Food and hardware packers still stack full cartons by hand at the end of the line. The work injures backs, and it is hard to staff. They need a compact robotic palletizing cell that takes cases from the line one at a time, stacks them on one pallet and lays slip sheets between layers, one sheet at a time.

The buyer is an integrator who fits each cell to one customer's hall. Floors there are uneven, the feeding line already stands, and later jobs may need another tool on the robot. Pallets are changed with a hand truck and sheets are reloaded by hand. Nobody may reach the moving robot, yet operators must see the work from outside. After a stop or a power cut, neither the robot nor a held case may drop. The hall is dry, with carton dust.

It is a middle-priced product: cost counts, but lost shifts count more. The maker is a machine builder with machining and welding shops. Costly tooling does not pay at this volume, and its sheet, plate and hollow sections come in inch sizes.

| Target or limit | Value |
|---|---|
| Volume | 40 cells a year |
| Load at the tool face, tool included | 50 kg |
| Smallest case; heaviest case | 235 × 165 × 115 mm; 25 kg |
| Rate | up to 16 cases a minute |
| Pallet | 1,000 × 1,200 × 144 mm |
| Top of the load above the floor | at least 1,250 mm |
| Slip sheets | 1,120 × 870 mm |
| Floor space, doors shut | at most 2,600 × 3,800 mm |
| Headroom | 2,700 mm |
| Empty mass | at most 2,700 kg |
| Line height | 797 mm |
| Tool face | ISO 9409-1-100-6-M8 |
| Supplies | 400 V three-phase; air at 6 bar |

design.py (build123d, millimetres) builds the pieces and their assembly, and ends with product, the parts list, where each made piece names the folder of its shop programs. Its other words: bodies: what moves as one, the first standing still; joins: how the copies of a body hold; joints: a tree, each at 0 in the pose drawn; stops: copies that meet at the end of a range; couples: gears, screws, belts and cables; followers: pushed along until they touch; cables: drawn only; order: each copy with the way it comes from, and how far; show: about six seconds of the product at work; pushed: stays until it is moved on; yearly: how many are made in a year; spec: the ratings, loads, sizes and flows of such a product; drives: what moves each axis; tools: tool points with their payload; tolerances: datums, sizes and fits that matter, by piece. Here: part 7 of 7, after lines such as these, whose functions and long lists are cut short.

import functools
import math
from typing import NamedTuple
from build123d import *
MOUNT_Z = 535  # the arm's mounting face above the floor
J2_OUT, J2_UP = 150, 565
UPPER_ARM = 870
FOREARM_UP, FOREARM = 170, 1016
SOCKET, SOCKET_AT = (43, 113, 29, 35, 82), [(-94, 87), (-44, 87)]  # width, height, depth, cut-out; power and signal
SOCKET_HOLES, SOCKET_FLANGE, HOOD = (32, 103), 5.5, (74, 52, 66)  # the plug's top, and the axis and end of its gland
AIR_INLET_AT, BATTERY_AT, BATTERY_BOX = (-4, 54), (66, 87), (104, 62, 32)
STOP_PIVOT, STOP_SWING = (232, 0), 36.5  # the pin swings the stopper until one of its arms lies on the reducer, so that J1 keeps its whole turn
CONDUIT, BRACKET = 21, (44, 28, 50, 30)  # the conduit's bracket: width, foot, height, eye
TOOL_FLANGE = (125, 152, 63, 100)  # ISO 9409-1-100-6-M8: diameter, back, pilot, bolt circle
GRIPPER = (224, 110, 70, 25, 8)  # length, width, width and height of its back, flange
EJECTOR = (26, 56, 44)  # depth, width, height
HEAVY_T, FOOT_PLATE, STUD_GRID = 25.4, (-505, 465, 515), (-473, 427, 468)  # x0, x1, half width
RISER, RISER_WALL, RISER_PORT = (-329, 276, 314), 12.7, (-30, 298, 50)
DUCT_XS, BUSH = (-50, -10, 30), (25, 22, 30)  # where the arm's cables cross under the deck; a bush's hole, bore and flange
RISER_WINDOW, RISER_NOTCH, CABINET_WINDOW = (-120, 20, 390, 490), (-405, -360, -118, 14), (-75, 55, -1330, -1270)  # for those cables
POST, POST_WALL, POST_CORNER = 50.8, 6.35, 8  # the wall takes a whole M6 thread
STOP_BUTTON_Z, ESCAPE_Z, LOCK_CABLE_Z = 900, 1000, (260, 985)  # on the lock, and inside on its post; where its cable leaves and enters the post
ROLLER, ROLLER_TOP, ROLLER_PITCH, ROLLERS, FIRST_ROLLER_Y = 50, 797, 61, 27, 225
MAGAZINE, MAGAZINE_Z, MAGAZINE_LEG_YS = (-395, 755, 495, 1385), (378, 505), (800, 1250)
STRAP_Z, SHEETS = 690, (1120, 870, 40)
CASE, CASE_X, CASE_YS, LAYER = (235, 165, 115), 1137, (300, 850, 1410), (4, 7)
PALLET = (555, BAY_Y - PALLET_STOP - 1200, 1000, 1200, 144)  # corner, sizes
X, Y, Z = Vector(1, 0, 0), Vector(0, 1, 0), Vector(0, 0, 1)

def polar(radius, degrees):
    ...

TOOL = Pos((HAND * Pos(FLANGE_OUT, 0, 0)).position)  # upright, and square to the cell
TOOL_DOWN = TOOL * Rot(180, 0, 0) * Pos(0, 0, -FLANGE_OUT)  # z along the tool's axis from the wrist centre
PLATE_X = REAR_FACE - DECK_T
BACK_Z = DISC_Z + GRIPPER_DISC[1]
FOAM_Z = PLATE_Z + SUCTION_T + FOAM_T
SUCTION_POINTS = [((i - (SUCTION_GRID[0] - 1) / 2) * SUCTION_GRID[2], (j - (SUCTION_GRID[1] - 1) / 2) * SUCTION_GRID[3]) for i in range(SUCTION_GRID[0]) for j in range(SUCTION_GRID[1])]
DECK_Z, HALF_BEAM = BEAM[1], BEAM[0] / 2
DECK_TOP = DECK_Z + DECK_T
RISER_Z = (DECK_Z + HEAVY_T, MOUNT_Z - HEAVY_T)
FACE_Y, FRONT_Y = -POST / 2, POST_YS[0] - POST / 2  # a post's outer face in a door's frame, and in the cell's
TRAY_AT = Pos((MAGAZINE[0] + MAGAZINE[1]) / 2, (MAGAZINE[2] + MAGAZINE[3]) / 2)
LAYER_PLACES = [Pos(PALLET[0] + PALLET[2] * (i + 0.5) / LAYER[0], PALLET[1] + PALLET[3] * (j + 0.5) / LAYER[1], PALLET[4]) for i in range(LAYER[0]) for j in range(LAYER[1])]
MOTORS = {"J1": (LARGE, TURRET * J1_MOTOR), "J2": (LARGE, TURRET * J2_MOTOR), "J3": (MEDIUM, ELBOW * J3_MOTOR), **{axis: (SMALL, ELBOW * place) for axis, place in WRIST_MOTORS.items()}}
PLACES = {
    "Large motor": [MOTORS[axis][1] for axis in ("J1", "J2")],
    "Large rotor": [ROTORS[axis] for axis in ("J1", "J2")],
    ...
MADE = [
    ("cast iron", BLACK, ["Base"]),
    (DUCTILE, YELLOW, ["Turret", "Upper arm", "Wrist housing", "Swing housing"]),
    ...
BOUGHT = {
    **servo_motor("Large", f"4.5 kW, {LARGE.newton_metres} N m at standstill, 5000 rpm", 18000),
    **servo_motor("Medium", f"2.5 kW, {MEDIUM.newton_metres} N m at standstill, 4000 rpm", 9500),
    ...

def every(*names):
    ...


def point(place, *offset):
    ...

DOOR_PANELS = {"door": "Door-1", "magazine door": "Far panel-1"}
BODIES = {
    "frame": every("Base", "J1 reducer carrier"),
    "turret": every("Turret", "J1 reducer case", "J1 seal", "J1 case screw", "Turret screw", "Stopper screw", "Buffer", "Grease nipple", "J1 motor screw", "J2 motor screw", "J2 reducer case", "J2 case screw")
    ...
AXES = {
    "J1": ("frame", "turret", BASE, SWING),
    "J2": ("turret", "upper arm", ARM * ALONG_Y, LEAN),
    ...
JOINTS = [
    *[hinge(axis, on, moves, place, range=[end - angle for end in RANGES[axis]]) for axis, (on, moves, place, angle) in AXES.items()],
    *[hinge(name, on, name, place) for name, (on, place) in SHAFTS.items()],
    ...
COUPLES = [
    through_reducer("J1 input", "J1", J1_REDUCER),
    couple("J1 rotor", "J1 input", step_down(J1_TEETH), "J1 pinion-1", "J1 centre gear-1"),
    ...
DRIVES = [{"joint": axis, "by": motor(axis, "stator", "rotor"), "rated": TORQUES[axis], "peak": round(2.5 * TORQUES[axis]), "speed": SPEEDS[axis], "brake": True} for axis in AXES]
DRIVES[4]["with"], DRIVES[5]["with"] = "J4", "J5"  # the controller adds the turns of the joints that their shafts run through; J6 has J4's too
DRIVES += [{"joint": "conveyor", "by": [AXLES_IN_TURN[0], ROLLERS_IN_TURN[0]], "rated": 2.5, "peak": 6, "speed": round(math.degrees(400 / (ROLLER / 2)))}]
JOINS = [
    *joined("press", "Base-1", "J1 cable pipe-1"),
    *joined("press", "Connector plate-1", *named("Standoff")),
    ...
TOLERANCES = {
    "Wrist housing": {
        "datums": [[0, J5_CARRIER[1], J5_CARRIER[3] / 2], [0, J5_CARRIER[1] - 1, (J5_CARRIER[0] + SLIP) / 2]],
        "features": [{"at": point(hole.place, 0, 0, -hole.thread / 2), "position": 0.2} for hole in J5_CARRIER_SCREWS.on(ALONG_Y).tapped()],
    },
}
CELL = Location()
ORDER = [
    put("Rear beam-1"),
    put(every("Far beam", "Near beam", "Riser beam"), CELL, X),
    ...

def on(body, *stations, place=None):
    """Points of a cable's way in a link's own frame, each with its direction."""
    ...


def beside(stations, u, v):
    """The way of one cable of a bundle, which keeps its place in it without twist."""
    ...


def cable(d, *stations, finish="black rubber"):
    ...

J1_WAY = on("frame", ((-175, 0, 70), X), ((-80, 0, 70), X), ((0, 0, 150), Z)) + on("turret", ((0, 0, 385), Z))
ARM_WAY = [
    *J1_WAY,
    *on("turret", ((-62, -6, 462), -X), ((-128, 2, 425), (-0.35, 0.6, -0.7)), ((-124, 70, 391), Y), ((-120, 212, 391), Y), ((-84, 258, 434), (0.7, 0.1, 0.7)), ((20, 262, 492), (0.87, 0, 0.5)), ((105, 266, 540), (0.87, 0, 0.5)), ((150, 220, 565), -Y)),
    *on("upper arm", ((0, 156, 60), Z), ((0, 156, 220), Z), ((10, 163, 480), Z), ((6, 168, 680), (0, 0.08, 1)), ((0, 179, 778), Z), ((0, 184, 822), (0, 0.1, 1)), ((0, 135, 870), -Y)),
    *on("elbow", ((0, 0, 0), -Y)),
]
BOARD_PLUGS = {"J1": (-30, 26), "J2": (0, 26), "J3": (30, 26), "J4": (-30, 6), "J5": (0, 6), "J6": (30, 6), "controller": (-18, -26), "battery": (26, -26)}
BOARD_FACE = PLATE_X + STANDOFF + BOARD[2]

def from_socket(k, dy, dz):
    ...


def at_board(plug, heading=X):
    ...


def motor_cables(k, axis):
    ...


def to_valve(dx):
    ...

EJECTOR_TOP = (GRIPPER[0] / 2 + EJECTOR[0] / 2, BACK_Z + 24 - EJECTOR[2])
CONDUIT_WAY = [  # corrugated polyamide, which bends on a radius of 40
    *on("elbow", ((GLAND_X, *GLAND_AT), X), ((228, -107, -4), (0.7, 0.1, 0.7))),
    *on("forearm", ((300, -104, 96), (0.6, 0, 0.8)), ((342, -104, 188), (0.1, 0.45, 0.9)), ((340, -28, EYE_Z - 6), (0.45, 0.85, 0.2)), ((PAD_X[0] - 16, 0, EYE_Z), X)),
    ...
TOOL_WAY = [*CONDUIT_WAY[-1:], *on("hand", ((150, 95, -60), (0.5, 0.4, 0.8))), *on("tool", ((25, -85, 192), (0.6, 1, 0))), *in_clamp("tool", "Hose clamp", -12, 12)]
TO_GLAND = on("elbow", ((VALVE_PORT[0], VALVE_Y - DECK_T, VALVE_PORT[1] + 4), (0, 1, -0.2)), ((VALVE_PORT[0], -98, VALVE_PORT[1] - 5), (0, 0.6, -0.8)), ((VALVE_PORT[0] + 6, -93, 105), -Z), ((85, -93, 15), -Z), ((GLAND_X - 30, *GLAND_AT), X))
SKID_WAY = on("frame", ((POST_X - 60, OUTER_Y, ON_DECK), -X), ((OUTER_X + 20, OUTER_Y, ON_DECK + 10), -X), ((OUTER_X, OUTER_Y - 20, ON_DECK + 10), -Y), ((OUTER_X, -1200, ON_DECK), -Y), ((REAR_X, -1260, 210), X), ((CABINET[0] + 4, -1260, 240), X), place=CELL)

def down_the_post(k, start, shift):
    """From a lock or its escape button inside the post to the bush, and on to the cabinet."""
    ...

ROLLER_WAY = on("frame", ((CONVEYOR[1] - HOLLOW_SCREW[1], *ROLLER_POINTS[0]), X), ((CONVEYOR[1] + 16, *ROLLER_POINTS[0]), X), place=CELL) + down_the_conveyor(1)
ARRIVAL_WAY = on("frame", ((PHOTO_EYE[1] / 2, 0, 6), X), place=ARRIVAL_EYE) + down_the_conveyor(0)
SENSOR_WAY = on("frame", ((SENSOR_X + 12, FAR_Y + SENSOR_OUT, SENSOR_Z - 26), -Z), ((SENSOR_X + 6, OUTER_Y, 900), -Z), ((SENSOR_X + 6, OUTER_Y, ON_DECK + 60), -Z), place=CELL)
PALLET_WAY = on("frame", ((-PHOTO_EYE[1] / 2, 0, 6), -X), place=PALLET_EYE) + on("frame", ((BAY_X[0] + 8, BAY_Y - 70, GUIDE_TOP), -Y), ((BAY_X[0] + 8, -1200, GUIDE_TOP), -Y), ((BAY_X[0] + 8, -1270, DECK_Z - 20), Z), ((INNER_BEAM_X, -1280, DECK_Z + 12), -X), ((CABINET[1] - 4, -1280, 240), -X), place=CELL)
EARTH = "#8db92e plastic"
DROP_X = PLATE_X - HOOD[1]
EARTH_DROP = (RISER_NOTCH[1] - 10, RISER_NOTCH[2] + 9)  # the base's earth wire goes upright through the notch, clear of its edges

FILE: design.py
EARTH_WAY = on("frame", ((-346, -144, 19), (-0.7, 0.7, 0)), ((*EARTH_DROP, -6), -Z), ((*EARTH_DROP, -HEAVY_T), -Z), ((-356, -126, -85), (0.2, -0.2, -1)), ((-343, -144, -106), (0.55, -0.85, 0)))


def to_cabinet(y, x, start):
    """Down behind the base, into the riser, and under the deck through the bushes at x."""
    window = sum(RISER_WINDOW[2:]) / 2
    stations = [((DROP_X, y, RISER_Z[1]), -Z), ((RISER[0] + 10, y, window), X), ((x, 0, RISER_Z[0]), -Z), ((x, -130, DECK_Z / 2), -Y), ((x, -1200, DECK_Z / 2), -Y), ((x, sum(CABINET_WINDOW[2:]) / 2, DECK_TOP), Z)]
    return start + on("frame", *stations, place=CELL)


def at_lug(k, heading=-Y, body="frame"):
    return on(body, ((0, -20, 3.6), heading), place=PLACES["Earth lug"][k])


def earth_wire(k, body, trunk, offset, last_bend):
    """From the power socket's earth contact to a link's own lug."""
    return cable(4, from_socket(0, 5 * k - 15, 34), beside(trunk, *offset), on(body, last_bend), at_lug(k, Y, body), finish=EARTH)


# Rails, all from the cabinet, which the site wires to 400 V, three phases and earth, and to air at 6 bar:
#   560 V d.c. link, six amplifiers: J1 and J2 up to 46 A peak on three contacts a phase, J3 20 A on two; J4 to J6 8 A each;
#     by the power plug and the six power cables (4, 2.5 and 1 mm2), each with an earth core to its motor
#   24 V 5 A for the six brakes, two cores in each power cable, switched by the stop board; a brake sets when its 24 V is cut
#   5 V 1.5 A and the data pairs: signal plug, encoder board, six encoder cables; the battery box keeps the counts through a fuse, a regulator and a diode
#   24 V 0.5 A: the valve's two coils and the ejector's vacuum switch, by the signal plug, the valve cable and the conduit
#   24 V 10 A in the cell: motor roller, three sensors, both locks with their stop and escape buttons, by cables along the skid; beacon and one stop button sit on the cabinet
#   earth, 10 mm2: from the cabinet's bar to the riser, and on to the base; 4 mm2 from the power socket to turret, upper arm and elbow
#   air: an 8 mm hose to the valve, and from it one of 8 for suction and one of 6 for blowing off, through the conduit to the ejector
# The three stop buttons, the two escape buttons and both locks open the drives' two contactors and stop the rollers; the vacuum stays on.
# An escape button also cuts its lock's magnet. The arm starts only with a pallet at its stop, and after a reset at the lock that was opened.
# The conduit slides in its bush and is clamped on the forearm and the swing housing, and the hoses on the gripper, so that no pull reaches the ejector
CABLES = [
    *[item for k, axis in enumerate(MOTORS) for item in motor_cables(k, axis)],
    cable(7, from_socket(1, 0, -14), on("frame", ((-262, 4, 66), Y)), at_board("controller", -X)),
    cable(3, on("frame", ((PLATE_X, *BATTERY_AT), X), ((BOARD_FACE - 2, BATTERY_AT[0] + BOARD_PLUGS["battery"][0], BATTERY_AT[1] + BOARD_PLUGS["battery"][1]), (0.3, 0.7, -0.7)))),
    cable(8, on("frame", ((PLATE_X + 10, *AIR_INLET_AT), X)), beside(ARM_WAY, *polar(9.5, 240)), to_valve(-5), finish="blue plastic"),
    cable(5, from_socket(1, 0, 14), beside(ARM_WAY, *polar(9.5, 300)), to_valve(5)),
    *[cable(d, beside(TO_GLAND, *offset), finish=finish) for d, offset, finish in ((8, (0, -3), "blue plastic"), (6, (0, 4), "blue plastic"), (4, (5.5, 1.5), "black rubber"))],
    cable(CONDUIT, CONDUIT_WAY, finish="black plastic"),
    cable(8, beside(TOOL_WAY, 3, 0), on("tool", ((EJECTOR_TOP[0], 14, EJECTOR_TOP[1] - 10), Z))),
    cable(4, beside(TOOL_WAY, -2, 4.5), on("tool", ((EJECTOR_TOP[0], -12, EJECTOR_TOP[1] - 5), Z))),
    cable(6, beside(TOOL_WAY, -4, -1.5), on("tool", ((EJECTOR_TOP[0] + 4, 58, EJECTOR_TOP[1] - 16), Z), ((EJECTOR_TOP[0], EJECTOR[1] / 2 + 6, EJECTOR_TOP[1] + 10), -Y))),
    *[cable(d, to_cabinet(SOCKET_AT[k][0], DUCT_XS[k], on("frame", ((DROP_X, SOCKET_AT[k][0], SOCKET_AT[k][1] - HOOD[2]), -Z)))) for k, d in enumerate((20, 12))],
    cable(8, to_cabinet(AIR_INLET_AT[0], DUCT_XS[2] + 4, on("frame", ((PLATE_X - 18, *AIR_INLET_AT), -X))), finish="blue plastic"),
    cable(6, at_lug(0), EARTH_WAY, at_lug(1, Y), finish=EARTH),
    cable(6, at_lug(1), on("frame", ((RISER[0] - 16, -128, -122), (0.3, 1, 0))), to_cabinet(-108, DUCT_XS[2] - 5, [])[1:], finish=EARTH),
    earth_wire(2, "turret", J1_WAY, (-24, 14), ((14, -24, 440), (0.3, 0, 1))),
    earth_wire(3, "upper arm", ARM_WAY[:-8], polar(16.5, 210), ((20, 145, 8), (0.2, -0.8, 0.5))),
    earth_wire(4, "elbow", ARM_WAY, polar(16.5, 90), ((30, -26, -22), (0.9, 0, -0.4))),
    cable(6, ROLLER_WAY, SKID_WAY),
    cable(4, ARRIVAL_WAY, beside(SKID_WAY, -6, 0)),
    cable(5, SENSOR_WAY, beside(SKID_WAY, 6, 0)),
    cable(4, PALLET_WAY),
    *[cable(d, down_the_post(k, start, shift)) for k in (0, 1) for d, start, shift in ((6, ((0, FACE_Y, LOCK_CABLE_Z[1]), Y), -4), (5, ((0, POST / 2 - 12, ESCAPE_Z), -Y), 4))],
]


def reach(x, y, z, turn=0, roll=0):
    """The joints that bring the foam's face to a point, looking down and turned about the upright; "roll" tips it with J4."""
    out, up = math.hypot(x, y) - J2_OUT, z + FOAM_Z - MOUNT_Z - J2_UP
    far, fore = math.hypot(out, up), math.hypot(FOREARM, FOREARM_UP)
    rise = math.atan2(up, out) + math.acos((UPPER_ARM**2 + far**2 - fore**2) / (2 * UPPER_ARM * far))
    pitch = math.degrees(math.atan2(UPPER_ARM * math.sin(rise) - up, out - UPPER_ARM * math.cos(rise)) + math.atan2(FOREARM_UP, FOREARM))
    swing, lean = math.degrees(math.atan2(y, x)), 90 - math.degrees(rise)
    angles = (swing, lean, lean - pitch, roll, 90 - pitch, swing - turn)
    return {axis: round(angle - AXES[axis][3], 1) for axis, angle in zip(AXES, angles)}


PICK, DROP, SHEET, CLEAR_Z = (CASE_X, CASE_YS[0]), tuple(LAYER_PLACES[15].position)[:2], tuple(TRAY_AT.position)[:2], 1150
SHOW = [
    {"move": move, "seconds": seconds}
    for move, seconds in (
        (reach(*PICK, ROLLER_TOP + CASE[2] + 1), 0.3),
        (reach(*PICK, CLEAR_Z), 0.5),
        (reach(*DROP, CLEAR_Z, -90), 1.4),  # loaded, it swings no faster than the foam holds 25 kg sideways
        (reach(*DROP, PALLET[4] + 2 * CASE[2], -90), 0.7),
        (reach(*DROP, CLEAR_Z, -90), 0.6),
        ({**reach(*SHEET, CLEAR_Z), "conveyor": 720}, 1),
        (reach(*SHEET, MAGAZINE_Z[1] + SHEETS[2] + 1), 0.6),
        (reach(*SHEET, 850, 0, 30), 0.5),  # tipping peels the top sheet off the stack
        (reach(*SHEET, CLEAR_Z), 0.3),
        ({axis: 0 for axis in AXES}, 0.7),
        ({"door": 100}, 0.8),
    )
]

product = {
    "name": "Compact palletizing cell",
    "yearly": 40,
    "pieces": {**{name: {"folder": name.lower().replace(" ", "_"), "material": material, "finish": finish} for material, finish, names in MADE for name in names}, **BOUGHT},
    "bodies": BODIES,
    "joins": JOINS,
    "joints": JOINTS,
    "stops": [
        *[{"joint": name, "at": 0, "between": [leaf, holder]} for (name, leaf), holder in zip(DOOR_PANELS.items(), every("Lock post", "Sensor post"))],
        *[{"joint": "stopper", "at": way * STOP_SWING, "between": ["J1 stopper-1", "J1 reducer case-1"]} for way in (-1, 1)],
    ],
    "followers": [{"joint": "stopper", "between": ["J1 stopper-1", "Stop pin-1"], "pushed": True}],
    "couples": COUPLES,
    "drives": DRIVES,
    "tools": [{"on": "Tool flange-1", "at": point(TOOL), "payload_kg": 50}],
    "tolerances": TOLERANCES,
    "cables": CABLES,
    "order": ORDER,
    "show": SHOW,
    "spec": {
        "grams": 2300000,
        "volts": 400,
        "flows": [{"of": "air", "bar": 0.6, "in": point(TOOL_DOWN, *SUCTION_POINTS[0], FOAM_Z - 3), "out": point(TOOL_DOWN, GRIPPER[0] / 2 - 3, 0, BACK_Z + 14), "bore": 1.5}],  # from a foam cell to the ejector, below the room's pressure
        "mates": [["Tool flange-1", f"PCD {TOOL_FLANGE[3]}"]],
    },
}
